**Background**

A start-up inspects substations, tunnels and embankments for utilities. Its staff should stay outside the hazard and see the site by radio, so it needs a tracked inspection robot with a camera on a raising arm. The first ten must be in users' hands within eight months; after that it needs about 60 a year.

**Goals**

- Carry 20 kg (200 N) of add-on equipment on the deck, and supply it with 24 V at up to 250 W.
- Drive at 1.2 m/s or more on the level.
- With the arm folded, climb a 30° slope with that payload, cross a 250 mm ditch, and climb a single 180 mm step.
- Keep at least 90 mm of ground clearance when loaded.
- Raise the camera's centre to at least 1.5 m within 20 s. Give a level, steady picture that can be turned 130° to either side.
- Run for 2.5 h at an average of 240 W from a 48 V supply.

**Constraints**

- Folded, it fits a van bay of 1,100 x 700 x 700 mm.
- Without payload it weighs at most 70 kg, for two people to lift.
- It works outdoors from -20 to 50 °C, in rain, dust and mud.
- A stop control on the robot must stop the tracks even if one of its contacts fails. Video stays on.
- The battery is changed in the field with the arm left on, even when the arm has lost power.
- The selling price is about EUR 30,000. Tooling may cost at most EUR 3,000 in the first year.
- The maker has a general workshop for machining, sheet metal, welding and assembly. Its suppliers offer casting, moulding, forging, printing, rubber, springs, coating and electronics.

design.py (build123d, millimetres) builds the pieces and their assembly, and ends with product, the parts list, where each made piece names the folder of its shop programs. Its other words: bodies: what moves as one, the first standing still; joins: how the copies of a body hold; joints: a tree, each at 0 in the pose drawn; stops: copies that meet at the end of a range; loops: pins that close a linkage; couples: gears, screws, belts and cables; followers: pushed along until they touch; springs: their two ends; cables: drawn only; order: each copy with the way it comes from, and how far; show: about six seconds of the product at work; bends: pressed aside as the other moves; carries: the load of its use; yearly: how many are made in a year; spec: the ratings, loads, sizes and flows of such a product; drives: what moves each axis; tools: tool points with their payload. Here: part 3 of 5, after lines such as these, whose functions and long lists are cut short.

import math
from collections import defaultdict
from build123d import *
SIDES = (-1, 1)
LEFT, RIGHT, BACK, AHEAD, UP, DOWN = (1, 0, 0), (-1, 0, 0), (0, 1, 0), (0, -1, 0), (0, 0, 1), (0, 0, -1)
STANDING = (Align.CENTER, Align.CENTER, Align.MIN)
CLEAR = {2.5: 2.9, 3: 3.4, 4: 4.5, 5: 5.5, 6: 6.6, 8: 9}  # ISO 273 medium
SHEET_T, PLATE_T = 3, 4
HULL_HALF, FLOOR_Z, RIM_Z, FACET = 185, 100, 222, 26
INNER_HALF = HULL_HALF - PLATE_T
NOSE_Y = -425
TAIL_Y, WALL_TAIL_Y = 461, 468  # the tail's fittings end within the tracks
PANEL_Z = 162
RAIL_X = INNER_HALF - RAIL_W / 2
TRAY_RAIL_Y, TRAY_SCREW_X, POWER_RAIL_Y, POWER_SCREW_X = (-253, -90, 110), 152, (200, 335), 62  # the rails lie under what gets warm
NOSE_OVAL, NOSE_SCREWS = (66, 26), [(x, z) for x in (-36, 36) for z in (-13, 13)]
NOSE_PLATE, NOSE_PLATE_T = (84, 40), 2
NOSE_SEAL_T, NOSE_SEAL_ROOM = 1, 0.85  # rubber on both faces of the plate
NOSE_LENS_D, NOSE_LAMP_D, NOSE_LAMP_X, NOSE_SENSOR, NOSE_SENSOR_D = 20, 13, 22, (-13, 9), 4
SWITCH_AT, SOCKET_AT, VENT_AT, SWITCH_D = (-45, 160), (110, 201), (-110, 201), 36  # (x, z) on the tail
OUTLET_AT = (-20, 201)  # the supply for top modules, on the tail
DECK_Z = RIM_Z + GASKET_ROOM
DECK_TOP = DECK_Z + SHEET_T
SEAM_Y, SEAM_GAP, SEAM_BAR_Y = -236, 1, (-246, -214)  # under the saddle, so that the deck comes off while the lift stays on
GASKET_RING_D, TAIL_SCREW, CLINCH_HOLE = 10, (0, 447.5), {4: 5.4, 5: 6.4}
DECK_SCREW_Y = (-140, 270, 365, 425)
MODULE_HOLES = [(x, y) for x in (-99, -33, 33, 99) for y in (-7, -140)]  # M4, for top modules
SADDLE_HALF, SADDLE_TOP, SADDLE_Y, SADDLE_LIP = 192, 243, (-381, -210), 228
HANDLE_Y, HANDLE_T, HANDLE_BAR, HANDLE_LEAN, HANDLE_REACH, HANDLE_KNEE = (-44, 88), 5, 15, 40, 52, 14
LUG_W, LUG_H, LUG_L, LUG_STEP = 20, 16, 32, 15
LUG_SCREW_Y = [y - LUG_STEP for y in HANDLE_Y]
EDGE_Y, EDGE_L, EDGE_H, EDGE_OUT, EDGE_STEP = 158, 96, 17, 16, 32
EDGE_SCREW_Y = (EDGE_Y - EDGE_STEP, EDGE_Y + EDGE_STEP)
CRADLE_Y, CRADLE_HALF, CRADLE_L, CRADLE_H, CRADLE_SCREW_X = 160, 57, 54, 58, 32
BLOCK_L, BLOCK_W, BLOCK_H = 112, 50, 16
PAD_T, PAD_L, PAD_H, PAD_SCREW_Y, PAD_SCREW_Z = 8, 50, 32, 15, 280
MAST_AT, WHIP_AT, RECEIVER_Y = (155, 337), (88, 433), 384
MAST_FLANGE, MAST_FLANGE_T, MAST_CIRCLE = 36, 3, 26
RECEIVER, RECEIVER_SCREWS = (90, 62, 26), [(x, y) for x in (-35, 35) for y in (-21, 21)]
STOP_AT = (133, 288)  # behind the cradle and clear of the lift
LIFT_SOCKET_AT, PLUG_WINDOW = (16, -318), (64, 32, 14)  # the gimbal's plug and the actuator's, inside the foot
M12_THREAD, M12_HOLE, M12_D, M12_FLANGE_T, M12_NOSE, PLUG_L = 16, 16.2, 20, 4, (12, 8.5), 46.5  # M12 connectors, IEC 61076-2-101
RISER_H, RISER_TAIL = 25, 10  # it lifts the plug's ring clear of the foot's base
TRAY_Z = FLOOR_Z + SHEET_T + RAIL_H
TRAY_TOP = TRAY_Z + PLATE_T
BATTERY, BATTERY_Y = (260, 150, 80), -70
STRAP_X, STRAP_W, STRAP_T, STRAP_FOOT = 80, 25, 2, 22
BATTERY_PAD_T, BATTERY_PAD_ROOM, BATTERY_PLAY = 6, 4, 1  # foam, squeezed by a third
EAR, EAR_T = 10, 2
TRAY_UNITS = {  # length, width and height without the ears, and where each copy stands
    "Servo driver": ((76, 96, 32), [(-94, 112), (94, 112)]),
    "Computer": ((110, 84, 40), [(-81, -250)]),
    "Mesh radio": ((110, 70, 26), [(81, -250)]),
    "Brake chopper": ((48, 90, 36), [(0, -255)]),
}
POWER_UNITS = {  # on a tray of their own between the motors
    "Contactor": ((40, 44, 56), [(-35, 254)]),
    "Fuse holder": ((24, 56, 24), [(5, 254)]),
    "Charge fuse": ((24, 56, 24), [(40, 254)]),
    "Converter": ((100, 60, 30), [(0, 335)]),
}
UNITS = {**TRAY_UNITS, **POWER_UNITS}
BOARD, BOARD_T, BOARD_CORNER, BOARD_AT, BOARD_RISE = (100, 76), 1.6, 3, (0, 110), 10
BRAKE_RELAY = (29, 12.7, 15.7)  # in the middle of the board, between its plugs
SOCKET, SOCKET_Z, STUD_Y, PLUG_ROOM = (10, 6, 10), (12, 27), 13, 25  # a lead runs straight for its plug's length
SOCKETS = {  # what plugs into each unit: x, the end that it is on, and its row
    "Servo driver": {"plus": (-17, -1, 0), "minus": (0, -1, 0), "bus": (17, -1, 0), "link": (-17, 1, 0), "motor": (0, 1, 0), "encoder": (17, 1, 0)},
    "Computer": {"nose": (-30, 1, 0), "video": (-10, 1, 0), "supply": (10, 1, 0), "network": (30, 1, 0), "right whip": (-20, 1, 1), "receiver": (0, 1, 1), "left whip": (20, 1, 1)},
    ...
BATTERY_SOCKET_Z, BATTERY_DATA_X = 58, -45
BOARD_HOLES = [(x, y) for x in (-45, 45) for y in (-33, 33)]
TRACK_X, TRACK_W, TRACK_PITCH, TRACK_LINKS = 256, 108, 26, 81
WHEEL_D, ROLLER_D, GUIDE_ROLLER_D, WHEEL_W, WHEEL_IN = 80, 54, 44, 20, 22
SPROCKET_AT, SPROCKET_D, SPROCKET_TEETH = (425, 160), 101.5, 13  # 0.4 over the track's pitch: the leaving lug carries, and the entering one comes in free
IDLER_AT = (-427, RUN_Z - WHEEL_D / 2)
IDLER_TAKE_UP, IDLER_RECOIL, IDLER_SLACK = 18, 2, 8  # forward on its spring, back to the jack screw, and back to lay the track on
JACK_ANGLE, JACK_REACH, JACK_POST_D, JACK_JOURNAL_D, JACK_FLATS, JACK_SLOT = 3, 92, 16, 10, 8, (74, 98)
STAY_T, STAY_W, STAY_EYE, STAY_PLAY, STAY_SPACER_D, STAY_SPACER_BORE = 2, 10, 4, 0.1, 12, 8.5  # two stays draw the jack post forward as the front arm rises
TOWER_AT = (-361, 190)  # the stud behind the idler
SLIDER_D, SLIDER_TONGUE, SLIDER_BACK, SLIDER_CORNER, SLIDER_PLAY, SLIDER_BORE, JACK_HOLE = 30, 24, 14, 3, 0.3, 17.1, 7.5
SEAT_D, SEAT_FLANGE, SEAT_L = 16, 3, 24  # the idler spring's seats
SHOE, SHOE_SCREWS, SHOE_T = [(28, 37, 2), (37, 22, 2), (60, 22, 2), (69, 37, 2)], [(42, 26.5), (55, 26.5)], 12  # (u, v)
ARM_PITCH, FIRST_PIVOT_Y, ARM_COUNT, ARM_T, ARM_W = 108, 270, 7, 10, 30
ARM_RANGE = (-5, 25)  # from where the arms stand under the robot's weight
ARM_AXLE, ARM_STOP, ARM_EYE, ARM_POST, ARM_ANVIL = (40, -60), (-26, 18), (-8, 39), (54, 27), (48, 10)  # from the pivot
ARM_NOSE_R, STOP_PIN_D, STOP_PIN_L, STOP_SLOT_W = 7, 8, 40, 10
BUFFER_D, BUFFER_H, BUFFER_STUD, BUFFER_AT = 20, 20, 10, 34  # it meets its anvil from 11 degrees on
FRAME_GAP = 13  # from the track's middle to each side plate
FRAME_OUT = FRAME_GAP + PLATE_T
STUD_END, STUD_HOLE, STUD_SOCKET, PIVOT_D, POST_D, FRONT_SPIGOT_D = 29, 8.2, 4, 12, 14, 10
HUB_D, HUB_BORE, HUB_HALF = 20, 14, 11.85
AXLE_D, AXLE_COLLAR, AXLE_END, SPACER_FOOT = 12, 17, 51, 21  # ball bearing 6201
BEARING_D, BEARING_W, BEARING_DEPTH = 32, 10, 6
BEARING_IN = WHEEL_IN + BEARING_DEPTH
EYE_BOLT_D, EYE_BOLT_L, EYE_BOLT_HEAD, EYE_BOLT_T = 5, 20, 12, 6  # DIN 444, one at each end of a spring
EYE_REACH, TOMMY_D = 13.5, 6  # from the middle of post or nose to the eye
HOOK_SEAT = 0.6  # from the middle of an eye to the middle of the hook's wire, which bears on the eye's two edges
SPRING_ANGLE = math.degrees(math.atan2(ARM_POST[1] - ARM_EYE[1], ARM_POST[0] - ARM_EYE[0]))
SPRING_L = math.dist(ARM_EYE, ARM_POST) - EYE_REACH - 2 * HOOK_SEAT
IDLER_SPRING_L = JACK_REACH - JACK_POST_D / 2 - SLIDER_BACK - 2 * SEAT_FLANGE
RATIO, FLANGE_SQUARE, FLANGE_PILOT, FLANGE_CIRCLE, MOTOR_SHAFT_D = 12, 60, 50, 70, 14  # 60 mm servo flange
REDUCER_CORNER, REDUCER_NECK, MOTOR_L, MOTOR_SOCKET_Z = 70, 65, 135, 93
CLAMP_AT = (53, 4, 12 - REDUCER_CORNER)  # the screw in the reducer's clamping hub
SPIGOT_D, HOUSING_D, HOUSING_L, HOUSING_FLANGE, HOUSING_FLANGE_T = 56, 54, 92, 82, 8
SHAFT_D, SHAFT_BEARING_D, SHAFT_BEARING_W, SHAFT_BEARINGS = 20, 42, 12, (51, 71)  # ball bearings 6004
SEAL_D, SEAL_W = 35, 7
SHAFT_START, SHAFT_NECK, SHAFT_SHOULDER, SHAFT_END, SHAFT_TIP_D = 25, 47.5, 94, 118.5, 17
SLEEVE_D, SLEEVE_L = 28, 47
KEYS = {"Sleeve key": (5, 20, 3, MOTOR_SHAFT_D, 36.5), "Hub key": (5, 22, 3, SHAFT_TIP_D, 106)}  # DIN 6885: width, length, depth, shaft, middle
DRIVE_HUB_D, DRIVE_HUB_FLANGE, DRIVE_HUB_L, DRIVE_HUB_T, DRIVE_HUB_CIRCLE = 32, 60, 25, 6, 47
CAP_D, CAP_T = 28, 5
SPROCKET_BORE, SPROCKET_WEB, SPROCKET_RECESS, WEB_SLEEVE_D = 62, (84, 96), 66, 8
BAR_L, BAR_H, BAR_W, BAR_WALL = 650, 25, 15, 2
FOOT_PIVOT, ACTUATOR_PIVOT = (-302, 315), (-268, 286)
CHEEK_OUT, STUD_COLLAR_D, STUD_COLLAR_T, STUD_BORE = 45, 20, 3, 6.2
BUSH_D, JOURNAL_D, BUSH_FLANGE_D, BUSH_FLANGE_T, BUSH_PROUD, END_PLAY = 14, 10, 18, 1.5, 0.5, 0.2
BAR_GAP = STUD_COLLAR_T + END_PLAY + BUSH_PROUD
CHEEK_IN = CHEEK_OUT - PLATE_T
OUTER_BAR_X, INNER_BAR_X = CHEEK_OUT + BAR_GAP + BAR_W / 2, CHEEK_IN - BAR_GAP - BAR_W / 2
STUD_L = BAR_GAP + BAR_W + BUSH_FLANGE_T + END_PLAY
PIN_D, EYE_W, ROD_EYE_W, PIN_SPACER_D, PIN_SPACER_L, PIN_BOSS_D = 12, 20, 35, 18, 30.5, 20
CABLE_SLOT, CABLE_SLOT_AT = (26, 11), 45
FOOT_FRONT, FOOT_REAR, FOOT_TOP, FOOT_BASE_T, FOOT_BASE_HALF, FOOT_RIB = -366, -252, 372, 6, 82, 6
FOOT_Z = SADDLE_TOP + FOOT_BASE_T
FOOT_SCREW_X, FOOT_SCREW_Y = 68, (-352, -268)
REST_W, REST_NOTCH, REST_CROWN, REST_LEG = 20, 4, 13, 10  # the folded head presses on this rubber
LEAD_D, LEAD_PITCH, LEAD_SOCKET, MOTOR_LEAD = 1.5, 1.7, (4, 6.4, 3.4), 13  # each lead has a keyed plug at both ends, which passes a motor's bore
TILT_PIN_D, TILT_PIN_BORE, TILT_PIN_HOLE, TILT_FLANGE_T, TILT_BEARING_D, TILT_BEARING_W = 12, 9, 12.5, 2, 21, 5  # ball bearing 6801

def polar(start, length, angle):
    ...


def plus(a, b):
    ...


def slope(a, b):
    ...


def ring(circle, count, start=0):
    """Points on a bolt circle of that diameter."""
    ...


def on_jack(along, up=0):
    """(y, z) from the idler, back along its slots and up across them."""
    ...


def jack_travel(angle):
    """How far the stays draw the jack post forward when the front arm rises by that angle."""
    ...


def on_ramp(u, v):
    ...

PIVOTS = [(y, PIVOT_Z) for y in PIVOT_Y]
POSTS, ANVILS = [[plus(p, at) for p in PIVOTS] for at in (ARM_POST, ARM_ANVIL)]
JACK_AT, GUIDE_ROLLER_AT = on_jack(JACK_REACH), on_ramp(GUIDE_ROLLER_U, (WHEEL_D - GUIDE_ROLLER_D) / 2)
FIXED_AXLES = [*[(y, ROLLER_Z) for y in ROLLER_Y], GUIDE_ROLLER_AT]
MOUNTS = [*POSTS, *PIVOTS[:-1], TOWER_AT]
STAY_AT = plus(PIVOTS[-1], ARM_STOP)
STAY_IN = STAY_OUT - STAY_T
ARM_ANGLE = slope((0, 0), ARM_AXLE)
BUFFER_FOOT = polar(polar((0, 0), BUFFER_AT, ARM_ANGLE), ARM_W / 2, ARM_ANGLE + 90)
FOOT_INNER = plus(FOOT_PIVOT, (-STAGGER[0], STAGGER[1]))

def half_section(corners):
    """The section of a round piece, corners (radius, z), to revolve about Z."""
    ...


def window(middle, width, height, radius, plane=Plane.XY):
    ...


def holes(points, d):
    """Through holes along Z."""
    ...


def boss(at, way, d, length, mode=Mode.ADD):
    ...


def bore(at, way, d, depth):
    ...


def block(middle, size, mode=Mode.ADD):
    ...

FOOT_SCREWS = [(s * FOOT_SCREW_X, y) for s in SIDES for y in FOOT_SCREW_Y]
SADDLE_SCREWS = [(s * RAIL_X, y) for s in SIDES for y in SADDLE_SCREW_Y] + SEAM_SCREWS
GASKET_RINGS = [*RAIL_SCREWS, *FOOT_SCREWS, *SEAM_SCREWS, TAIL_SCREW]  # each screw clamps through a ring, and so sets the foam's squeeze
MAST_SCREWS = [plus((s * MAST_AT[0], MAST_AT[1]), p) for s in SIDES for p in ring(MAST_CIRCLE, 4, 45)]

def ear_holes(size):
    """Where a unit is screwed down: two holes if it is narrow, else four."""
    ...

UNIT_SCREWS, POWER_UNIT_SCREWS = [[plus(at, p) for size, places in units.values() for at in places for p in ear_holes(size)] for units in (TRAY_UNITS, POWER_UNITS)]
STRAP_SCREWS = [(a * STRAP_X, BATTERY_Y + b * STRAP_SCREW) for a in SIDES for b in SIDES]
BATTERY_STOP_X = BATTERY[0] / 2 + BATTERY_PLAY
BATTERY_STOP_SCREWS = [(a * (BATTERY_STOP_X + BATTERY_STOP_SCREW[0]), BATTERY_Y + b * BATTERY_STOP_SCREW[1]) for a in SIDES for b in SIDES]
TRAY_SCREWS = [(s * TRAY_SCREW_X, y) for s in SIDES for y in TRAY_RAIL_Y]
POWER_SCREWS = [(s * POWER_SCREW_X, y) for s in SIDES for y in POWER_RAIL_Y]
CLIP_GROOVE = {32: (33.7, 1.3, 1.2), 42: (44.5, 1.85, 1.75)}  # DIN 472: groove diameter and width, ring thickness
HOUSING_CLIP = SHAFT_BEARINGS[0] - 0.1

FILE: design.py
def make_battery():
    with BuildPart() as pack:
        Box(*BATTERY, align=STANDING)
        fillet(pack.edges(), 4)
        block((0, BATTERY[1] / 2 + 5, BATTERY_SOCKET_Z), (44, 10, 16))  # power socket
        block((BATTERY_DATA_X, BATTERY[1] / 2 + 5, BATTERY_SOCKET_Z), (10, 10, 10))  # CAN socket
    return pack.part


def unit(name, fins=0):
    """A boxed unit on two ears, with cooling fins, and sockets on its ends."""
    length, width, height = size = UNITS[name][0]
    with BuildPart() as box:
        Box(length, width + 2 * EAR, EAR_T, align=STANDING)
        extrude(window((0, 0), length, width, 3), height)
        for k in range(fins):
            block(((k - (fins - 1) / 2) * 9, 0, height), (5, width, 12), Mode.SUBTRACT)
        for x, side, row in SOCKETS.get(name, {}).values():
            block((x, side * (width + SOCKET[1]) / 2, SOCKET_Z[row]), SOCKET)
        holes(ear_holes(size), CLEAR[4])
    return box.part


def studded_unit(name):
    """A unit with two power studs on top."""
    height = UNITS[name][0][2]
    with BuildPart() as box:
        add(unit(name))
        for s in SIDES:
            boss((0, s * STUD_Y, height), UP, 11, 3)
            boss((0, s * STUD_Y, height), UP, 5, 9)
    return box.part


def make_brake_relay():
    """Drawn without its solder pins."""
    length, width, height = BRAKE_RELAY
    with BuildPart() as relay:
        extrude(window((0, 0), length, width, 0.5), height)
    return relay.part


def make_receiver():
    length, width, height = RECEIVER
    with BuildPart() as box:
        extrude(window((0, 0), length - 1.2, width - 1.2, 3.4), height - 2)
        extrude(window((0, 0), length, width, 4), height - 6)
        extrude(window((0, 0), length, width, 4, Plane.XY.offset(height - 5.2)), 5.2)  # the lid, over its seam
        chamfer(box.edges().group_by(Axis.Z)[-1], 1.5)
        for x, y in [(a * (length / 2 - 6), b * (width / 2 - 6)) for a in SIDES for b in SIDES]:  # the lid's sunk screws
            bore((x, y, height), DOWN, 6.5, 2.5)
            boss((x, y, height - 2.5), UP, 5.5, 1.8)
        boss((0, 0, 0), DOWN, 11, 10)
        for p in RECEIVER_SCREWS:
            bore((*p, 0), UP, 4, 8)
    return box.part


def make_mast_antenna():
    with BuildPart() as antenna:
        revolve(half_section([(0, -13), (5, -13), (5, 0), (MAST_FLANGE / 2, 0), (MAST_FLANGE / 2, MAST_FLANGE_T, -0.5), (7, MAST_FLANGE_T),
                              (7, 23, -1), (4.75, 23), (4.75, 90), (8, 90, -1), (8, 384, 1.5), (0, 384)]), Axis.Z)
        holes(ring(MAST_CIRCLE, 4, 45), CLEAR[3])
    return antenna.part


def make_whip_antenna():
    with BuildPart() as antenna:
        revolve(half_section([(0, -10), (3, -10), (3, 0), (4.5, 0), (4.5, 8), (2, 12), (2, 140), (9.5, 140, 1), (9.5, 157, 2), (0, 157)]), Axis.Z)
    return antenna.part


def panel_part(thread, depth, outside):
    """A fitting on a panel at z = 0: its thread behind, and the corners of what shows."""
    with BuildPart() as fitting:
        revolve(half_section([(0, -depth), (thread / 2, -depth), (thread / 2, 0), *outside]), Axis.Z)
    return fitting.part


STOP_TRAVEL, STOP_DEPTH, SWITCH_BODY, SWITCH_DEPTH, SWITCH_STUD_X = 4, 34, 42, 54, 9


def make_stop_collar():
    return panel_part(16, 9.5, [(10, 0), (10, 5, 1), (6.1, 5), (6.1, 3.1), (7, 3.1), (7, 1 - STOP_TRAVEL), (0, 1 - STOP_TRAVEL)])


def make_stop_button():
    with BuildPart() as button:
        revolve(half_section([(0, 1.05), (6.9, 1.05), (6.9, 3.05), (6, 3.05), (6, 13), (15, 13, 1.5), (15, 27, 7), (0, 27)]), Axis.Z)
    return button.part


def make_stop_contacts():
    with BuildPart() as contacts:
        block((0, 0, -11.5), (20, 20, 8))
        bore((0, 0, -9.5), UP, 16, 2)
        block((0, 0, -21.75), (17.5, 17.8, 12.5))
        for s in SIDES:
            block((0, s * 6.5, 3 - STOP_DEPTH), (11.6, 0.5, 6))  # solder tabs
    return contacts.part


def make_main_switch_collar():
    """The isolator's body, with two M6 studs."""
    with BuildPart() as body:
        add(panel_part(SWITCH_D, SWITCH_BODY, [(22, 0), (22, 4, 1), (15, 4), (15, 11, 1), (9.1, 11), (9.1, 8.1), (10.1, 8.1), (10.1, 1), (0, 1)]))
        for s in SIDES:
            boss((s * SWITCH_STUD_X, 0, -SWITCH_BODY), DOWN, 12, 2)
            boss((s * SWITCH_STUD_X, 0, -SWITCH_BODY), DOWN, 6, SWITCH_DEPTH - SWITCH_BODY)
    return body.part


def make_main_switch_knob():
    with BuildPart() as knob:
        boss((0, 0, 1.05), UP, 20, 7)
        boss((0, 0, 1.05), UP, 18, 12)
        extrude(window((0, 0), 7, 28, 3, Plane.XY.offset(11.5)), 9.5)
    return knob.part


def make_charge_socket():
    return panel_part(16, 14, [(9.5, 0), (9.5, 2), (8, 2), (8, 5), (10, 5), (10, 14, 2), (0, 14)])


def make_vent():
    return panel_part(12, 10, [(8.5, 0), (8.5, 7, 2), (0, 7)])


SOCKET_THREAD_L, SOCKET_TAIL, SOCKET_ROOM, SOCKET_CAP = 15, 19, 9, (7.5, 12)


def make_module_socket():
    """An L-coded M12 power socket, IEC 61076-2-111, under its screw cap."""
    r, thread, (cap_r, cap_top) = M12_D / 2, M12_THREAD / 2, SOCKET_CAP
    with BuildPart() as piece:
        revolve(half_section([(0, -SOCKET_THREAD_L), (thread, -SOCKET_THREAD_L, -0.8), (thread, 0), (r, 0), (r, M12_FLANGE_T, -0.5),
                              (cap_r, M12_FLANGE_T), (cap_r, cap_top, 1), (0, cap_top)]), Axis.Z)
    return piece.part


def make_socket_riser():
    r, thread, inside, seat = M12_D / 2, M12_THREAD / 2, 6, RISER_H - SOCKET_THREAD_L - 2
    with BuildPart() as riser:
        revolve(half_section([(inside, -RISER_TAIL), (thread, -RISER_TAIL, -0.8), (thread, 0), (r, 0), (r, RISER_H), (thread, RISER_H), (thread, seat), (inside, seat)]), Axis.Z)
        with BuildSketch():
            RegularPolygon(r, 6, major_radius=False)
            Circle(thread, mode=Mode.SUBTRACT)
        extrude(amount=8)
    return riser.part

def make_lift_socket():
    """Its flange seats at z = 0, on a rubber ring."""
    thread, mouth, floor = M12_THREAD / 2, M12_NOSE[0] / 2, M12_FLANGE_T - SOCKET_ROOM
    with BuildPart() as piece:
        revolve(half_section([(0, -SOCKET_TAIL), (4, -SOCKET_TAIL), (4, -SOCKET_THREAD_L), (thread, -SOCKET_THREAD_L, -0.8), (thread, 0), (M12_D / 2, 0),
                              (M12_D / 2, M12_FLANGE_T, -0.5), (mouth, M12_FLANGE_T), (mouth, floor), (0, floor)]), Axis.Z)
    return piece.part


def make_lift_plug():
    """Its gland takes a cable of 4 to 6.5 mm."""
    r, body = M12_D / 2, M12_D / 2 - 0.5
    grip = [(body - cut, z + step) for z in range(14, 34, 4) for cut, step in ((0, 0), (0.6, 1), (0, 2))]
    return panel_part(*M12_NOSE, [(r, 0, -0.5), (r, 5.5), (body, 6), *grip, (body, PLUG_L - 8), (6.5, PLUG_L), (0, PLUG_L)])


def make_arm_buffer():
    return panel_part(6, BUFFER_STUD, [(BUFFER_D / 2, 0), (BUFFER_D / 2, BUFFER_H, 3), (0, BUFFER_H)])


def make_shaft_seal():
    r, h, w = SHAFT_D / 2, (SEAL_D - SHAFT_D) / 2, SEAL_W
    case = [(0.93, 0), (1, 0.1), (1, 0.9), (0.93, 1), (0.76, 1), (0.72, 0.95), (0.72, 0.28)]
    lips = [(0.3, 0.28), (0.25, 0.42), (0.3, 0.56), (0.36, 0.88), (0.23, 0.95), (0, 0.72), (0.205, 0.28), (0, 0.1), (0, 0.04), (0.22, 0)]
    with BuildPart() as seal:
        revolve(half_section([(r + a * h, b * w) for a, b in case] + [(r + a * w, b * w) for a, b in lips]), Axis.Z)
    return seal.part


def make_arm_bush():
    with BuildPart() as piece:
        revolve(half_section([(PIVOT_D / 2, 1), (10, 1), (10, 0), (HUB_BORE / 2, 0), (HUB_BORE / 2, -8, -0.4), (PIVOT_D / 2, -8)]), Axis.Z)
    return piece.part


# ---------------------------------------------------------------- Standard parts

BEARINGS = {6201: (12, 18.4, 32, 10), 6004: (20, 27, 42, 12), 6801: (12, 14.9, 21, 5)}  # bore, inner ring, outside, width; all with rubber seals
SCREW_HEADS = {  # diameter, height, key
    "ISO7380": {2.5: (4.7, 1.4, 1.5), 3: (5.7, 1.65, 2), 4: (7.6, 2.2, 2.5), 5: (9.5, 2.75, 3), 6: (10.5, 3.3, 4)},
    "ISO7380-2": {6: (10, 3.3, 4)},
    "ISO4762": {4: (7, 4, 3), 5: (8.5, 5, 4), 6: (10, 6, 5), 8: (13, 8, 6)},
    "ISO10642": {6: (13.44, 3.72, 4)},
    "ISO4017": {6: (10, 4, 10)},
}


def inner_ring(size):
    inside, land, _, width = BEARINGS[size]
    with BuildPart() as piece:
        Cylinder(land / 2, width, align=STANDING)
        Hole(inside / 2)
    return piece.part


def outer_ring(size):
    _, land, outside, width = BEARINGS[size]
    r, shield, rim = outside / 2, land / 2 + 0.05, outside / 2 - 0.22 * (outside - land)
    with BuildPart() as piece:
        revolve(half_section([(shield, 0.3), (rim, 0.3), (rim, 0), (r, 0), (r, width), (rim, width), (rim, width - 0.3), (shield, width - 0.3)]), Axis.Z)
    return piece.part


def circlip(d):
    groove, _, thickness = CLIP_GROOVE[d]
    with BuildPart() as clip:
        with BuildSketch():
            Circle(groove / 2)
            with Locations((0, -0.02 * d)):
                Circle(groove / 2 - 0.08 * d, mode=Mode.SUBTRACT)
            Rectangle(0.2 * d, groove, align=(Align.CENTER, Align.MAX), mode=Mode.SUBTRACT)
        extrude(amount=thickness)
    return clip.part


def key(name):
    width, length, *_ = KEYS[name]
    with BuildPart() as piece:
        with BuildSketch():
            SlotOverall(length, width)
        extrude(amount=width)
    return piece.part


def screw(name):
    standard, d, length, _ = SCREWS[name]
    head, height, flats = SCREW_HEADS[standard][d]
    crown = {"ISO7380": [(d / 2, 0), (head / 2, 0), (head / 2, height, 0.85 * height), (0, height)],
             "ISO7380-2": [(d / 2, 0), (0.68 * head, 0), (0.68 * head, 0.2 * d), (head / 2, 0.2 * d), (head / 2, height, 0.5 * height), (0, height)],
             "ISO4762": [(d / 2, 0), (head / 2, 0), (head / 2, height, -0.08 * d), (0, height)],
             "ISO10642": [(d / 2, -height), (head / 2, 0), (0, 0)],
             "ISO4017": [(d / 2, 0), (0, 0)]}[standard]
    with BuildPart() as piece:
        revolve(half_section([(0, -length), (d / 2, -length, -0.1 * d), *crown]), Axis.Z)
        with BuildSketch(Plane.XY.offset(crown[-1][1])):
            RegularPolygon(flats / 2, 6, major_radius=False)
        if standard == "ISO4017":
            extrude(amount=height)
        else:
            extrude(amount=-0.55 * height, mode=Mode.SUBTRACT)
    return piece.part


def nut(d, flats, height, collar=0):
    with BuildPart() as piece:
        with BuildSketch():
            RegularPolygon(flats / 2, 6, major_radius=False)
        extrude(amount=height)
        if collar:
            boss((0, 0, height), UP, 0.9 * flats, collar)
        Hole(d / 2)
    return piece.part


def flange_nut(d, flats, height, flange):
    with BuildPart() as piece:
        add(nut(d, flats, height))
        revolve(half_section([(d / 2, 0), (flange / 2, 0), (flange / 2, 1), (flats / 2, 2), (d / 2, 2)]), Axis.Z)
    return piece.part


def make_r_clip():
    """On a pin along Z; its straight leg lies on the X axis."""
    d = 2.5
    grip, loop, bend, y = (PIN_D + d) / 2 + 0.05, 2.4 * d, 2 * d, 3.2 * d
    x = math.sqrt((grip + bend) ** 2 - y ** 2)
    back = -x - math.sqrt((bend + loop) ** 2 - (y - loop) ** 2)
    f, g, tip = loop / (loop + bend), grip / (grip + bend), 45 + back - loop - d / 2
    with BuildPart() as clip:
        with BuildLine() as wire:
            arc = Line((tip, 0), (back, 0))
            for end in ((back + f * (-x - back), loop + f * (y - loop)), (-g * x, g * y), (g * x, g * y), (x + 0.77 * bend, y - 0.64 * bend)):
                arc = TangentArc(arc @ 1, end, tangent=arc % 1)
        with BuildSketch(Plane((tip, 0, 0), z_dir=RIGHT)):
            Circle(d / 2)
        sweep(path=wire.line)
    return clip.part


def washer(inside, outside, thickness):
    with BuildPart() as piece:
        Cylinder(outside / 2, thickness, align=STANDING)
        Hole(inside / 2)
    return piece.part


def make_stop_pin():
    r = STOP_PIN_D / 2
    with BuildPart() as pin:
        revolve(half_section([(r - 1.5, 0), (r, 0, -0.6), (r, STOP_PIN_L, -0.6), (r - 1.5, STOP_PIN_L)]), Axis.Z)
        block((-r, 0, STOP_PIN_L / 2), (2 * r, 0.6, STOP_PIN_L), Mode.SUBTRACT)
    return pin.part


def make_stay_pin():
    with BuildPart() as pin:
        revolve(half_section([(0, 0), (STOP_PIN_D / 2, 0, -0.6), (STOP_PIN_D / 2, STOP_PIN_L, -0.6), (0, STOP_PIN_L)]), Axis.Z)
    return pin.part


def make_eye_bolt():
    """The origin lies in the eye, whose hole runs along X."""
    with BuildPart() as bolt:
        Sphere(EYE_BOLT_HEAD / 2, rotation=(0, 90, 0))
        Box(EYE_BOLT_T, 2 * EYE_BOLT_HEAD, 2 * EYE_BOLT_HEAD, mode=Mode.INTERSECT)
        boss((0, 0, 0), DOWN, EYE_BOLT_D, EYE_BOLT_L)
        bore((-EYE_BOLT_T, 0, 0), LEFT, EYE_BOLT_D, 2 * EYE_BOLT_T)
    return bolt.part


def make_slot_grommet():
    """The wall that it lines lies under z = 0."""
    length, width = CABLE_SLOT
    with BuildPart() as grommet:
        for z, grow, thickness in ((0, 2, 0.8), (-BAR_WALL, 0, BAR_WALL), (-BAR_WALL - 0.8, 2, 0.8)):
            with BuildSketch(Plane.XY.offset(z)):
                SlotOverall(length + grow, width + grow)
                SlotOverall(length - 1.6, width - 1.6, mode=Mode.SUBTRACT)
            extrude(amount=thickness)
    return grommet.part


def make_pin_liner():
    """It is split, and its skin closes round the camera's two leads."""
    r = TILT_PIN_BORE / 2
    with BuildPart() as liner:
        revolve(half_section([(r - 1, -0.5), (r + 1, -0.5), (r + 1, 0), (r, 0), (r, 10), (r - 1, 10), (r - 1, 4), (0, 4), (0, 3), (r - 1, 3)]), Axis.Z)
        holes([(0, s * LEAD_PITCH) for s in SIDES], LEAD_D)
    return liner.part


def make_tail_nut():
    with BuildPart() as piece:
        revolve(half_section([(2.5, -0.9), (CLINCH_HOLE[5] / 2, -0.9), (CLINCH_HOLE[5] / 2, 0), (4.35, 0), (4.35, 2), (2.5, 2)]), Axis.Z)
    return piece.part


def make_module_nut():
    shank = CLINCH_HOLE[4] / 2
    with BuildPart() as piece:
        revolve(half_section([(2, -1.4), (shank, -1.4), (shank, 0), (4, 0), (4, 2.1), (2.6, 2.1), (2.6, 11.2, 1), (0, 11.2), (0, 8), (2, 8)]), Axis.Z)
    return piece.part


def make_board_standoff():
    with BuildPart() as standoff:
        with BuildSketch():
            RegularPolygon(2.75, 6, major_radius=False)
        extrude(amount=BOARD_RISE)
        boss((0, 0, 0), DOWN, 3, 6)
        bore((0, 0, BOARD_RISE), DOWN, 3, 6)
    return standoff.part


BRIGHT, DARK = "stainless steel", "blackened steel"
SCREWS = {
    "Deck screw": ("ISO7380", 5, 14, DARK), "Edge screw": ("ISO7380", 5, 16, DARK), "Long screw": ("ISO7380", 5, 30, DARK),
    "Foot screw": ("ISO7380", 6, 35, DARK), "Pad screw": ("ISO7380", 5, 20, BRIGHT), "Hub screw": ("ISO7380", 5, 25, DARK),
    "Tray screw": ("ISO7380", 5, 12, BRIGHT), "Unit screw": ("ISO7380", 4, 8, BRIGHT), "Nose screw": ("ISO7380", 3, 12, DARK),
    "Plate screw": ("ISO7380", 3, 6, DARK), "Post screw": ("ISO7380", 4, 10, DARK), "Damper screw": ("ISO7380", 4, 6, DARK),
    "Gimbal screw": ("ISO7380", 2.5, 6, DARK), "Lid screw": ("ISO7380", 2.5, 16, DARK), "Pivot screw": ("ISO7380-2", 6, 35, BRIGHT),
    "Pin screw": ("ISO7380", 6, 14, DARK), "Handle screw": ("ISO4762", 6, 20, BRIGHT), "Jack screw": ("ISO4017", 6, 100, DARK),
    "Housing screw": ("ISO4762", 5, 20, DARK), "Motor screw": ("ISO4762", 5, 16, DARK), "Mount screw": ("ISO4762", 8, 16, BRIGHT),
    "Cap screw": ("ISO10642", 6, 16, BRIGHT), "Clamp screw": ("ISO4762", 4, 12, DARK), "Front pivot screw": ("ISO7380-2", 6, 12, DARK),
    "Shoe screw": ("ISO7380", 4, 16, DARK), "Sink screw": ("ISO7380", 2.5, 20, DARK), "Cheek screw": ("ISO7380", 2.5, 8, DARK), "Arm screw": ("ISO7380", 2.5, 10, DARK),
}


# ---------------------------------------------------------------- Where each copy stands, what holds it, and the order of assembly

PLACES, BODIES = defaultdict(list), defaultdict(list, hull=[])
JOINS, JOINTS, LOOPS, COUPLES, FOLLOWERS, STOPS, BENDS, SPRINGS, DRIVES, ORDER = [], [], [], [], [], [], [], [], [], []
SIDE_NAME = {-1: "right", 1: "left"}
WIRED_BARS = ("right lower inner bar", "left upper inner bar")


def place(piece, at, way=UP, x=None, body="hull"):
    """Stands the next copy of a piece with its Z along way and its X along x, and gives its name."""
    PLACES[piece].append(Plane(at, x_dir=x or (LEFT if abs(way[0]) < 0.5 else BACK), z_dir=way).location)
    BODIES[body].append(f"{piece}-{len(PLACES[piece])}")
    return BODIES[body][-1]


def toward(angle):
    """A direction in the side view, from +y toward +z."""
    return (0, *polar((0, 0), 1, angle))


def across(s):
    return (s, 0, 0)


def opposite(way):
    return tuple(-v for v in way)


def put(copies, way=None, travel=60, **how):
    step = {"put": [copies] if isinstance(copies, str) else list(copies), **how}
    return {**step, "from": way, "travel": travel} if way else step


def group(name, steps):
    """Builds the steps aside, and gives the name to put them in by."""
    ORDER.append({"group": name, "steps": steps})
    return f"@{name}"


def join(kind, one, *others):
    JOINS.extend([one, other, kind] for other in others)


def hinge(name, on, at, axis=LEFT, **more):
    JOINTS.append({"name": name, "type": "hinge", "on": on, "moves": name, "at": at, "axis": axis, **more})


def screws(name, points, way, body="hull"):
    """The step that drives a screw at each point, its head toward way."""
    return put([place(name, p, way, body=body) for p in points], way, SCREWS[name][2] + 3)


def level(points, z):
    return [(x, y, z) for x, y in points]


# Frame mounts, bearing housings, cradle block, receiver, saddle spacers and the screws and fittings that pass the hull's skin are bedded in sealant
def weld_hull():
    belly = place("Belly", (0, 0, 0))
    walls = [place("Side wall", (x, 0, 0), LEFT) for x in (-HULL_HALF, INNER_HALF)]
    floor_rails = [place("Floor rail", (0, y, TRAY_Z)) for y in TRAY_RAIL_Y + POWER_RAIL_Y]
    rails = [place("Deck rail", (s * RAIL_X, 0, RIM_Z), x=BACK) for s in SIDES]
    members = [place("Cross member", (0, y, RIM_Z)) for y in FOOT_SCREW_Y] + [place("Seam bar", (0, 0, RIM_Z))]
    tail_nut = place("Tail nut", (*TAIL_SCREW, RIM_Z - SHEET_T), DOWN)
    join("press", belly, tail_nut)  # clinched: the sheet flows into an undercut of the nut
    join("weld", belly, *walls, *floor_rails)  # TIG; the rails are stitched
    for wall, rail_copy in zip(walls, rails):
        join("weld", rail_copy, wall, *members)
    ORDER.extend([put(belly), put(floor_rails, path=[(0, 0, 150)]), put(walls[0], RIGHT), put(walls[1], LEFT), put(rails, UP), put(members, UP),
                  put(tail_nut, path=[(0, 0, -20), (0, -60, 0), (0, 0, 100)])])


def fit_wheel(piece, centre, s, carrier, name):
    """A wheel on the side s of its axle's middle; gives the wheel, its group and its nut."""
    def at(out):
        return plus(centre, (s * out, 0, 0))
    way = across(s)
    rim = place(piece, at(WHEEL_IN), way, body=name)
    rings = [place("Wheel bearing outer ring", at(BEARING_IN), way, body=name), place("Wheel bearing inner ring", at(BEARING_IN), way, body=carrier)]
    clip = place("Wheel circlip", at(BEARING_IN + BEARING_W + 0.05), way, body=name)
    join("press", rings[0], rim)
    hinge(name, carrier, at(BEARING_IN + BEARING_W / 2))
    return rim, group(name, [put(rim), put(rings, way, 20), put(clip, way, 10)]), place("Axle nut", at(BEARING_IN + BEARING_W), way, body=carrier)


def fit_arm(side, k, plate, anvil):
    """A trailing arm with its axle, buffer and spring; gives the arm's group, the spring and the pin that stops it."""
    x, pivot, name = side * TRACK_X, PIVOTS[k], f"{SIDE_NAME[side]} arm {k + 1}"
    arm = place("Trailing arm", (x - ARM_T / 2, *pivot), LEFT, body=name)
    hub = place("Arm hub", (x, *pivot), LEFT, body=name)
    bushes = [place("Arm bush", (x + s * HUB_HALF, *pivot), across(s), body=name) for s in SIDES]
    shaft = place("Wheel axle", (x, *plus(pivot, ARM_AXLE)), LEFT, body=name)
    pin = place("Stay pin" if pivot == PIVOTS[-1] else "Stop pin", (x - STOP_PIN_L / 2, *plus(pivot, ARM_STOP)), LEFT, body=name)
    join("press", arm, hub, shaft, pin)
    join("press", hub, *bushes)
    hinge(name, "hull", (x, *pivot), range=ARM_RANGE)
    STOPS.extend({"joint": name, "at": angle, "between": [pin, plate]} for angle in ARM_RANGE)
    eye, along, upward = plus(pivot, ARM_EYE), toward(SPRING_ANGLE), toward(ARM_ANGLE + 90)
    bolt = place("Eye bolt", (x, *eye), along, body=name)
    buffer = place("Arm buffer", (x, *plus(pivot, BUFFER_FOOT)), upward, body=name)
    BENDS.append([buffer, anvil])
    hooks = [(x, *polar(eye, HOOK_SEAT + length, SPRING_ANGLE)) for length in (0, SPRING_L)]
    spring = place("Suspension spring", hooks[0], along)
    SPRINGS.append({"copy": spring, "from": [name, hooks[0]], "to": ["hull", hooks[1]]})
    return group(name, [put(arm), put([hub, shaft, pin], RIGHT, 70), put(bushes[0], RIGHT, 15), put(bushes[1], LEFT, 15),
                        put(bolt, along, EYE_BOLT_L), put(buffer, upward, 15)]), spring, pin


def fit_stays(side, arm, pin, plate):
    """The jack post and the stays that tie it to the front arm; gives its body, its group with the arm and the inner stay, and the steps for the outer stay."""
    x, label = side * TRACK_X, SIDE_NAME[side]
    name, front, back = f"{label} jack", f"{label} arm {ARM_COUNT}", toward(JACK_ANGLE)
    post, travel = place("Jack post", (x, *JACK_AT), LEFT, back, name), [round(jack_travel(angle), 2) for angle in ARM_RANGE]
    JOINTS.append({"name": name, "type": "slide", "on": "hull", "moves": name, "at": (x, *JACK_AT), "axis": opposite(back), "range": travel})
    STOPS.extend({"joint": name, "at": end, "between": [pin, plate]} for end in travel)
    steps = {}
    for s in SIDES:
        stay, way, middle = f"{label} {'outer' if s == side else 'inner'} stay", across(s), x + s * (STAY_IN + STAY_T / 2)
        hinge(stay, name, (middle, *JACK_AT))
        LOOPS.append({"between": [stay, front], "at": (middle, *STAY_AT), "axis": LEFT})
        steps[s] = [put(place("Stay spacer", (x + s * ARM_T / 2, *STAY_AT), way, body=front), way, 20),
                    put(place("Idler stay", (x + s * STAY_IN, *STAY_AT), way, toward(slope(STAY_AT, JACK_AT)), stay), way, 15)]
    return name, group(name, [put(arm), *steps[-side], put(post, across(side), 15)]), steps[side]


def fit_tensioner(side, jack, plate):
    """The sprung slider that carries the idlers; gives its body, its group, its spring's group, and the step for the jack screw."""
    x, name, back = side * TRACK_X, f"{SIDE_NAME[side]} tensioner", toward(JACK_ANGLE)
    slider, shaft = [place(piece, (x, *IDLER_AT), LEFT, back, name) for piece in ("Idler slider", "Idler axle")]
    seats = [place("Spring seat", (x, *on_jack(SLIDER_BACK)), back, body=name), place("Spring seat", (x, *on_jack(JACK_REACH - JACK_POST_D / 2)), opposite(back), body=jack)]
    ends = [(x, *on_jack(SLIDER_BACK + SEAT_FLANGE + length)) for length in (0, IDLER_SPRING_L)]
    spring = place("Idler spring", ends[0], back)
    SPRINGS.append({"copy": spring, "from": [name, ends[0]], "to": [jack, ends[1]]})
    # The jack screw guides the spring and follows the idler to within its recoil, so that the drive's pull can't draw it back
    setting = screws("Jack screw", [(x, *on_jack(AXLE_COLLAR / 2 + IDLER_RECOIL + SCREWS["Jack screw"][2]))], back, jack)
    JOINTS.append({"name": name, "type": "slide", "on": "hull", "moves": name, "at": (x, *IDLER_AT), "axis": opposite(back), "range": [-IDLER_RECOIL, IDLER_TAKE_UP]})
    STOPS.extend([{"joint": name, "at": -IDLER_RECOIL, "between": [shaft, setting["put"][0]]}, {"joint": name, "at": IDLER_TAKE_UP, "between": [slider, plate]}])
    FOLLOWERS.append({"joint": name, "between": [shaft, setting["put"][0]], "pushed": True})
    pack = group(f"{name} spring", [put(seats[0]), put(spring, back), put(seats[1], back)])
    return name, group(name, [put(slider), put(shaft, LEFT, 70)]), pack, setting


def fit_spring_post(x, at):
    post = place("Spring post", (x, *at), LEFT, toward(SPRING_ANGLE))
    way = opposite(toward(SPRING_ANGLE))
    return group(f"{post} with its eye", [put(post), put(place("Eye bolt", (x, *polar(at, -EYE_REACH, SPRING_ANGLE)), way), way, EYE_BOLT_L)])


def fit_track_frame(side):
    """One side's running gear, built on its inner plate and bolted to the hull; gives its wheels."""
    x, label = side * TRACK_X, SIDE_NAME[side]
    out, inward = across(side), across(-side)
    plates = {s: place("Side plate", (x + start, 0, 0), LEFT) for s, start in zip(SIDES, (-FRAME_OUT, FRAME_GAP))}
    anvils = [place("Pivot pin", (x, *p), LEFT) for p in ANVILS]
    studs = [place("Pivot pin", (x, *p), LEFT) for p in PIVOTS[:-1]] + [place("Front pivot pin", (x, *PIVOTS[-1]), LEFT)] + [fit_spring_post(x, p) for p in POSTS]
    studs += [place("Pivot pin", (x, *TOWER_AT), LEFT)] + [place("Roller axle", (x, *p), LEFT) for p in FIXED_AXLES]
    arms, springs, pins = zip(*[fit_arm(side, k, plates[-1], anvil) for k, anvil in enumerate(anvils)])
    jack, front_arm, outer_stay = fit_stays(side, arms[-1], pins[-1], plates[-1])
    tensioner, slider, pack, setting = fit_tensioner(side, jack, plates[-1])
    wheels = []

    def row(s):
        return f"{label} {'outer' if s == side else 'inner'}"

    def mount(s, fitted):
        wheels.extend((f[1][1:], f[0]) for f in fitted)
        return [put([f[1] for f in fitted], across(s), 40), put([f[2] for f in fitted], across(s), 20)]

    def fasten(s):
        """All that holds the plate on the side s to the studs."""
        face, way = x + s * FRAME_OUT, across(s)
        held = [place("Frame nut", (face, *p), way) for p in ANVILS] + [place("Frame nut" if s == side else "Frame mount", (face, *p), way) for p in MOUNTS]
        rollers = [fit_wheel("Upper roller", (x, *p), s, "hull", f"{row(s)} roller {k + 1}") for k, p in enumerate(FIXED_AXLES[:-1])]
        rollers.append(fit_wheel("Guide roller", (x, *GUIDE_ROLLER_AT), s, "hull", f"{row(s)} guide roller"))
        return [put(held + [place("Axle spacer", (face, *p), way) for p in FIXED_AXLES], way, 40), screws("Front pivot screw", [(face, *PIVOTS[-1])], way),
                put(place("Ramp shoe", (face - (s < 0) * SHOE_T, 0, 0), LEFT), way, 20), screws("Shoe screw", [(face + s * SHOE_T, *on_ramp(*p)) for p in SHOE_SCREWS], way),
                *mount(s, rollers)]

    # The springs go in nearly slack, with the arms down and the idler forward; the suspension springs are hooked in
    steps = [put(plates[-side]), put(studs + anvils, out), *fasten(-side), put([*arms[:-1], front_arm, slider], out, 70), put(springs[:-1], toward(SPRING_ANGLE + 90)),
             put(springs[-1], path=[(0, *polar((0, 0), 12, SPRING_ANGLE + 90)), (side * 60, 0, 0)]), put(pack, out), *outer_stay, put(plates[side], out), *fasten(side), setting]
    for s in SIDES:
        fitted = [fit_wheel("Road wheel", (x, *plus(p, ARM_AXLE)), s, f"{label} arm {k + 1}", f"{row(s)} wheel {k + 1}") for k, p in enumerate(PIVOTS)]
        fitted.append(fit_wheel("Road wheel", (x, *IDLER_AT), s, tensioner, f"{row(s)} idler"))
        steps += [put(place("Axle spacer", (x + s * FRAME_OUT, *IDLER_AT), across(s), body=tensioner), across(s), 40), *mount(s, fitted)]
    ORDER.append(put(group(f"{label} frame", steps), out))
    for places, shift in (([p for p in MOUNTS if p[0] > SEAM_BAR_Y[1]], 5), ([p for p in MOUNTS if p[0] <= SEAM_BAR_Y[1]], 170)):
        ORDER.append(put([place("Mount screw", (side * INNER_HALF, *p), inward) for p in places], path=[(-40 * side, 0, 0), (0, 0, 8), (0, shift, 0), (0, 0, 115)]))
    return wheels


def fit_drive(side, wheels):
    label, out, inward = SIDE_NAME[side], across(side), across(-side)
    name, rotor_name = f"{label} sprocket", f"{label} rotor"

    def at(z, u=0, v=0):
        return (side * (HULL_HALF + z), SPROCKET_AT[0] + u, SPROCKET_AT[1] + v)

    def turning(piece, z, x=UP):
        return place(piece, at(z), out, x, name)

    shaft = turning("Sprocket shaft", 0)
    keys = [place(k, at(middle, 0, d / 2 - depth), UP, body=name) for k, (_, _, depth, d, middle) in KEYS.items()]
    bearings = [[place("Shaft bearing outer ring", at(z), out), turning("Shaft bearing inner ring", z)] for z in SHAFT_BEARINGS]
    join("press", shaft, *[b[1] for b in bearings])  # seats k5, drawn at their nominal size
    housing = place("Bearing housing", at(0), out)
    clip = place("Housing circlip", at(HOUSING_CLIP - CLIP_GROOVE[SHAFT_BEARING_D][2]), out)
    seal = place("Shaft seal", at(HOUSING_L), inward)
    join("press", housing, seal)  # the seal's rubber rim has the interference
    coupling = turning("Coupling sleeve", SHAFT_NECK - SLEEVE_L)
    join("press", shaft, coupling)
    spindle = group(f"{label} spindle", [put(shaft), put(bearings[0], inward), put(bearings[1], out), put(keys[0], UP, 10), put(coupling, inward)])
    cartridge = group(f"{label} cartridge", [put(housing), put(spindle, inward, 130), put(clip, inward), put(seal, out, 40), put(keys[1], UP, 10)])
    corner = at(-PLATE_T - REDUCER_CORNER, -REDUCER_NECK)
    reducer = [place("Reducer case", at(-PLATE_T), out, AHEAD), turning("Reducer output", -PLATE_T), place("Reducer input", at(-PLATE_T), out, AHEAD, rotor_name)]
    motor = [place("Drive motor", corner, BACK, RIGHT), place("Drive motor rotor", corner, BACK, RIGHT, rotor_name)]
    join("clamp", reducer[2], motor[1])  # the reducer's own clamping hub
    case = Plane(at(-PLATE_T), x_dir=AHEAD, z_dir=out)
    clamp = place("Clamp screw", case.from_local_coords(CLAMP_AT), tuple(case.y_dir), body=rotor_name)
    gear_motor = group(f"{label} gear motor", [put(reducer), put(motor, AHEAD), put(clamp, tuple(case.y_dir), 45),
                                               screws("Motor screw", [plus(corner, (u, -7, v)) for u, v in ring(FLANGE_CIRCLE, 4, 45)], AHEAD)])
    hub_end = SHAFT_SHOULDER + DRIVE_HUB_L
    edge, bolts = TRACK_X - TRACK_W / 2 - HULL_HALF, ring(DRIVE_HUB_CIRCLE, 6, 30)
    sprocket = turning("Sprocket", edge)
    behind = [at(edge + SPROCKET_WEB[0], u, v) for v, u in bolts]  # the screws clamp through steel sleeves, so the acetal's creep takes no preload
    drum = group(name, [put(sprocket), put([place("Web sleeve", p, out, body=name) for p in behind], out, 30), put(turning("Sprocket hub", SHAFT_SHOULDER), out),
                        screws("Hub screw", [at(hub_end, u, v) for v, u in bolts], out, name), put([place("Hub nut", p, inward, body=name) for p in behind], inward, TRACK_W)])
    track = place("Track", (side * TRACK_X, 0, 0), LEFT)
    ORDER.extend([put(cartridge, out), put(gear_motor, path=[(-48 * side, 0, 0), (0, -25, 0), (0, 0, 120)]),
                  screws("Housing screw", [at(HOUSING_FLANGE_T, *p) for p in ring(FLANGE_CIRCLE, 4, 45)], out), put(track, in_place="wound"),
                  put(drum, out, 120), put(turning("Hub cap", hub_end), out, 10), screws("Cap screw", [at(hub_end + CAP_T)], out, name)])
    # The track is endless: it is laid on with the idler drawn back and the end arms strapped up, and the sprocket then slides in under its lugs
    hinge(name, "hull", at(sum(SHAFT_BEARINGS) / 2 + SHAFT_BEARING_W / 2))
    hinge(rotor_name, "hull", corner, BACK)
    COUPLES.append({"follows": rotor_name, "drive": name, "ratio": side * RATIO, "between": [reducer[2], reducer[1]], "unit": True})
    COUPLES.extend({"follows": joint, "drive": name, "between": [rim, sprocket], "belt": track} for joint, rim in wheels)
    DRIVES.append({"joint": name, "by": motor, "rated": 14, "peak": 28, "speed": 1500, "brake": True})  # 1.27 N m at 3000 rpm, 12 to 1, 92 per cent


def fit_panels():
    plate = NOSE_Y + SHEET_T + NOSE_SEAL_ROOM + NOSE_PLATE_T
    back = plate + NOSE_SEAL_ROOM
    for piece, y in (("Nose seal", plate - NOSE_PLATE_T), ("Nose plate", plate), ("Nose seal", back)):
        ORDER.append(put(place(piece, (0, y, PANEL_Z), AHEAD), path=[(0, 120, 0), (0, 0, 100)]))
    camera = [place("Nose camera", (0, back, PANEL_Z), AHEAD), place("Nose lens", (0, back, PANEL_Z), AHEAD), *[place("Nose lamp", (s * NOSE_LAMP_X, back, PANEL_Z), AHEAD) for s in SIDES]]
    ORDER.extend([put(camera, path=[(0, 92, 0), (0, 0, 100)]), screws("Nose screw", [(x, NOSE_Y, PANEL_Z + z) for x, z in NOSE_SCREWS], AHEAD)])
    for piece, at, fixing in (("Charge socket", SOCKET_AT, "Socket nut"), ("Vent", VENT_AT, "Gland nut"), ("Module socket", OUTLET_AT, "Connector nut")):
        fit_in_tail([place(piece, on_tail(at), BACK)], at, fixing)


def on_tail(at, depth=0):
    return (at[0], TAIL_Y - depth, at[1])


def fit_in_tail(fitting, at, fixing):
    ORDER.extend([put(fitting, BACK), put(place(fixing, on_tail(at, SHEET_T), AHEAD), path=[(0, -70, 0), (0, 0, 100)])])


def switch(name, handle, at, way, **motion):
    """A panel switch's fixed and moving part."""
    joint = handle.lower()
    parts = [place(f"{name} collar", at, way), place(handle, at, way, body=joint)]
    JOINTS.append({"name": joint, "on": "hull", "moves": joint, "at": at, "axis": opposite(way), "holds_by": parts, **motion})
    return parts


# The units, the trays and their rails meet in thermal paste, so that the hull's floor is their heat sink
def loaded_tray(piece, units, fixings):
    return [put(place(piece, (0, 0, TRAY_Z))), put([place(name, (*p, TRAY_TOP)) for name, (_, places) in units.items() for p in places], UP),
            screws("Unit screw", level(fixings, TRAY_TOP + EAR_T), UP)]


def fit_power():
    fit_in_tail(switch("Main switch", "Main switch knob", on_tail(SWITCH_AT), BACK, type="hinge", range=[0, 90]), SWITCH_AT, "Main switch nut")
    ORDER.extend([put(group("power tray", loaded_tray("Power tray", POWER_UNITS, POWER_UNIT_SCREWS)), UP, 120), screws("Tray screw", level(POWER_SCREWS, TRAY_TOP), UP)])


def fit_equipment():
    steps = loaded_tray("Tray", TRAY_UNITS, UNIT_SCREWS)
    posts = [plus(BOARD_AT, p) for p in BOARD_HOLES]
    board, relay = place("Control board", (*BOARD_AT, TRAY_TOP + BOARD_RISE)), place("Brake relay", (*BOARD_AT, TRAY_TOP + BOARD_RISE + BOARD_T))
    join("glue", board, relay)  # soldered, and bedded in epoxy against shaking
    steps += [put([place("Board standoff", (*p, TRAY_TOP)) for p in posts], UP, 10), put(group("control board", [put(board), put(relay, UP, 20)]), UP, 10),
              screws("Plate screw", level(posts, TRAY_TOP + BOARD_RISE + BOARD_T), UP)]
    ORDER.extend([put(group("tray", steps), path=[(0, 0, 8), (0, 110, 0), (0, 0, 120)]), screws("Tray screw", level(TRAY_SCREWS, TRAY_TOP), UP)])


def fit_battery():
    pad = place("Battery pad", (0, BATTERY_Y, TRAY_TOP))
    join("glue", pad, "Tray-1")  # self-adhesive
    ORDER.extend([put([place("Battery stop", (s * BATTERY_STOP_X, BATTERY_Y, TRAY_TOP), x=across(s)) for s in SIDES], UP, 120),
                  screws("Unit screw", level(BATTERY_STOP_SCREWS, TRAY_TOP + STRAP_T), UP),
                  put(pad, UP, 120), put(place("Battery", (0, BATTERY_Y, TRAY_TOP + BATTERY_PAD_ROOM)), UP, 120),
                  put([place("Battery strap", (s * STRAP_X, BATTERY_Y, TRAY_TOP)) for s in SIDES], UP, 120), screws("Unit screw", level(STRAP_SCREWS, TRAY_TOP + STRAP_T), UP)])


def through_deck(piece, at, fixing):
    """The steps that nut a pair of fittings into the deck."""
    points = [(s * at[0], at[1]) for s in SIDES]
    return [put([place(piece, p) for p in level(points, DECK_TOP)], UP, 20), put([place(fixing, p, DOWN) for p in level(points, DECK_Z)], DOWN, 20)]


LIFT_SOCKETS = {"Gimbal": LIFT_SOCKET_AT, "Actuator": (-LIFT_SOCKET_AT[0], LIFT_SOCKET_AT[1])}  # the gimbal's cable sweeps across the foot into the far bar
LIFT_PLUG_Z = DECK_TOP + RISER_H + M12_FLANGE_T

def fit_deck():
    fore = group("fore deck", [put(place("Fore deck", (0, 0, DECK_Z))), *through_deck("Socket riser", LIFT_SOCKET_AT, "Connector nut"),
                               put([place(f"{name} socket", (*p, DECK_TOP + RISER_H)) for name, p in LIFT_SOCKETS.items()], UP, 25)])
    deck, nuts = place("Deck", (0, 0, DECK_Z)), [place("Module nut", p, DOWN) for p in level(MODULE_HOLES, DECK_Z)]
    join("press", deck, *nuts)  # clinched: the sheet flows into an undercut of each nut
    steps = [put(deck), put(nuts, DOWN, 10), *through_deck("Mast antenna", MAST_AT, "Mast nut"), *through_deck("Whip antenna", WHIP_AT, "Whip nut")]
    stop = (*STOP_AT, DECK_TOP)
    steps += [screws("Plate screw", level(MAST_SCREWS, DECK_TOP + MAST_FLANGE_T), UP),
              put(switch("Stop", "Stop button", stop, UP, type="slide", range=[0, STOP_TRAVEL]), UP, 20), put(place("Stop nut", (*STOP_AT, DECK_Z), DOWN), DOWN, 20),
              put(place("Stop contacts", stop), DOWN, 20)]
    steps += [put(place("Satellite receiver", (0, RECEIVER_Y, DECK_TOP)), UP, 20), screws("Unit screw", [(x, RECEIVER_Y + y, DECK_Z) for x, y in RECEIVER_SCREWS], DOWN)]
    cradle_screws = [(s * CRADLE_SCREW_X, CRADLE_Y) for s in SIDES]
    steps += [put(place("Cradle block", (0, CRADLE_Y, DECK_TOP)), UP, 20), put(place("Cradle", (0, CRADLE_Y, DECK_TOP + BLOCK_H)), UP, 20),
              screws("Long screw", level(cradle_screws, DECK_TOP + BLOCK_H + PLATE_T), UP), put([place("Cradle nut", p, DOWN) for p in level(cradle_screws, DECK_Z)], DOWN, 12)]
    for s in SIDES:
        pad_x, pad_y = s * (CRADLE_HALF - PLATE_T - PAD_T), [CRADLE_Y + k * PAD_SCREW_Y for k in SIDES]
        steps += [put(place("Cradle pad", (pad_x, CRADLE_Y, PAD_SCREW_Z), across(s), (0, s, 0)), UP, 40), screws("Pad screw", [(s * CRADLE_HALF, y, PAD_SCREW_Z) for y in pad_y], across(s)),
                  put([place("Cradle nut", (pad_x, y, PAD_SCREW_Z), across(-s)) for y in pad_y], across(-s), 12)]
    ORDER.extend([put(place("Gasket", (0, 0, RIM_Z)), UP, 20), put([place("Gasket ring", p) for p in level(GASKET_RINGS, RIM_Z)], UP, 10), put(fore, UP),
                  put(group("deck", steps), UP), screws("Deck screw", level([(s * RAIL_X, y) for s in SIDES for y in DECK_SCREW_Y] + [TAIL_SCREW], DECK_TOP), UP)])
    for s in SIDES:
        x = s * RAIL_X
        ORDER.extend([put([place("Edge plate", (x, EDGE_Y, DECK_TOP), x=across(s))] + [place("Handle lug", (x, y, DECK_TOP)) for y in LUG_SCREW_Y], UP, 20),
                      screws("Edge screw", [(x, y, DECK_TOP + SHEET_T) for y in EDGE_SCREW_Y], UP), screws("Long screw", [(x, y, DECK_TOP + LUG_H) for y in LUG_SCREW_Y], UP),
                      put(place("Handle", (x + s * LUG_W / 2, sum(HANDLE_Y) / 2, DECK_TOP + LUG_H / 2), across(s), (0, s, 0)), across(s), 20),
                      screws("Handle screw", [(x + s * (LUG_W / 2 + HANDLE_T), y, DECK_TOP + LUG_H / 2) for y in HANDLE_Y], across(s))])
    saddle, cheeks = place("Saddle", (0, 0, SADDLE_TOP)), [place("Saddle cheek", (x, 0, 0), LEFT) for x in (-SADDLE_HALF - SHEET_T, SADDLE_HALF)]
    join("weld", saddle, *cheeks)
    ORDER.extend([put([place("Saddle spacer", p) for p in level(SADDLE_SCREWS + FOOT_SCREWS, DECK_TOP)], UP, 20),
                  put(group("saddle", [put(saddle), put(cheeks[0], RIGHT), put(cheeks[1], LEFT)]), UP),
                  screws("Long screw", level(SADDLE_SCREWS, SADDLE_TOP), UP)])


def weld_cheeks(piece, at, body):
    return [place(piece, (x, *at), LEFT, body=body) for x in (-CHEEK_OUT, CHEEK_IN)]


def pivot_studs(outer, inner, body):
    """The steps that set a frame's studs: outside its cheeks at the outer pivots, and between them at the inner ones."""
    steps = []
    for s in SIDES:
        steps += [put([place("Pivot stud", (s * x, *p), way, body=body) for p in pivots], way, 10) for pivots, x, way in ((outer, CHEEK_OUT, across(s)), (inner, CHEEK_IN, across(-s)))]
    return steps


def pivot_bolt(s, at, outer, body):
    """The screw goes in from outside through stud and cheek; its flange or its nut's keeps the bar on."""
    head, foot = (CHEEK_OUT + STUD_L, CHEEK_IN) if outer else (CHEEK_OUT, CHEEK_IN - STUD_L)
    return [screws("Pivot screw", [(s * head, *at)], across(s), body), put(place("Pivot nut", (s * foot, *at), across(-s), body=body), across(-s), 12)]


def bushed_bar(piece, s, start, angle, body):
    """A bar on the side s with a bush in each end, flanges away from the cheeks; gives the bar and its steps."""
    outer = piece != "Inner bar"
    x, way = (OUTER_BAR_X, across(s)) if outer else (INNER_BAR_X, across(-s))
    tube = place(piece, (s * x, *start), way, toward(angle), body)
    flange = s * x + way[0] * (BAR_W / 2 + BUSH_FLANGE_T)
    bushes = [place("Bar bush", (flange, *p), opposite(way), body=body) for p in (start, polar(start, BAR_L, angle))]
    join("press", tube, *bushes)
    steps = [put(tube), put(bushes, way, 25)]
    if body in WIRED_BARS:
        slots = [polar(start, along, angle) for along in (CABLE_SLOT_AT, BAR_L - CABLE_SLOT_AT)]
        steps.append(put([place("Slot grommet", (s * (x - BAR_W / 2), *p), way, toward(angle), body) for p in slots], way, 10))
    return tube, steps


def link_pin(s, tube, at, body):
    pin = place("Link pin", (s * (CHEEK_OUT + BAR_GAP), *at), across(s), body=body)
    join("press", tube, pin)
    return put(pin, across(-s), 40)


def pin_end(s, x, at, body, piece="Pin washer"):
    """A large washer and a screw on a pin's end."""
    return [put(place(piece, (s * x, *at), across(s), body=body), across(s), 10), screws("Pin screw", [(s * (x + 1.6), *at)], across(s), body)]


def fit_foot():
    base, front = place("Foot base", (0, 0, SADDLE_TOP)), place("Foot front", (0, FOOT_FRONT + PLATE_T, 0), AHEAD)
    cheeks = weld_cheeks("Foot cheek", (0, 0), "hull")
    bosses = [place("Pin boss", (s * CHEEK_IN, *ACTUATOR_PIVOT), across(-s)) for s in SIDES]
    rest = place("Head rest", (-REST_W / 2, FOOT_FRONT + PLATE_T / 2, FOOT_TOP - REST_NOTCH), LEFT)
    ribs = [place("Foot rib", (0, FOOT_FRONT, FOOT_Z), x=RIGHT), *[place("Foot rib", (s * CHEEK_OUT, FOOT_FRONT + CHEEK_OUT, FOOT_Z), x=(0, -s, 0)) for s in SIDES]]
    join("weld", base, front, *cheeks, *ribs)
    join("weld", front, *cheeks)
    for cheek, pin_boss in zip(cheeks, bosses):
        join("weld", cheek, pin_boss)
    join("glue", front, rest)
    BENDS.append([rest, "Head front-1"])
    foot = group("foot", [put(base), put(front, UP), put(cheeks, UP), put(ribs[0], AHEAD, 20), put(ribs[1], RIGHT, 20), put(ribs[2], LEFT, 20), put(bosses, UP, 110), put(rest, UP, 20), *pivot_studs([FOOT_PIVOT], [FOOT_INNER], "hull")])
    ORDER.extend([put(foot, UP), screws("Foot screw", level(FOOT_SCREWS, FOOT_Z), UP),
                  put([place(f"{name} plug", (*p, LIFT_PLUG_Z)) for name, p in LIFT_SOCKETS.items()], UP, 150)])


def weld_fork(body, middle, cheeks, more):
    join("weld", middle, *cheeks)
    return group(body, [put(middle), put(cheeks[0], RIGHT), put(cheeks[1], LEFT), *more])


def fit_inner_bars(stage, start, angle, carriers, way):
    """Each comes in midway between the cheeks, and slides outward onto its two studs."""
    for s in SIDES:
        name = f"{SIDE_NAME[s]} {stage} inner bar"
        ORDER.append(put(group(name, bushed_bar("Inner bar", s, start, angle, name)[1]), path=[(-s * INNER_BAR_X, 0, 0), way]))
    for s in SIDES:
        for at, body in zip((start, polar(start, BAR_L, angle)), carriers):
            ORDER.extend(pivot_bolt(s, at, False, body))
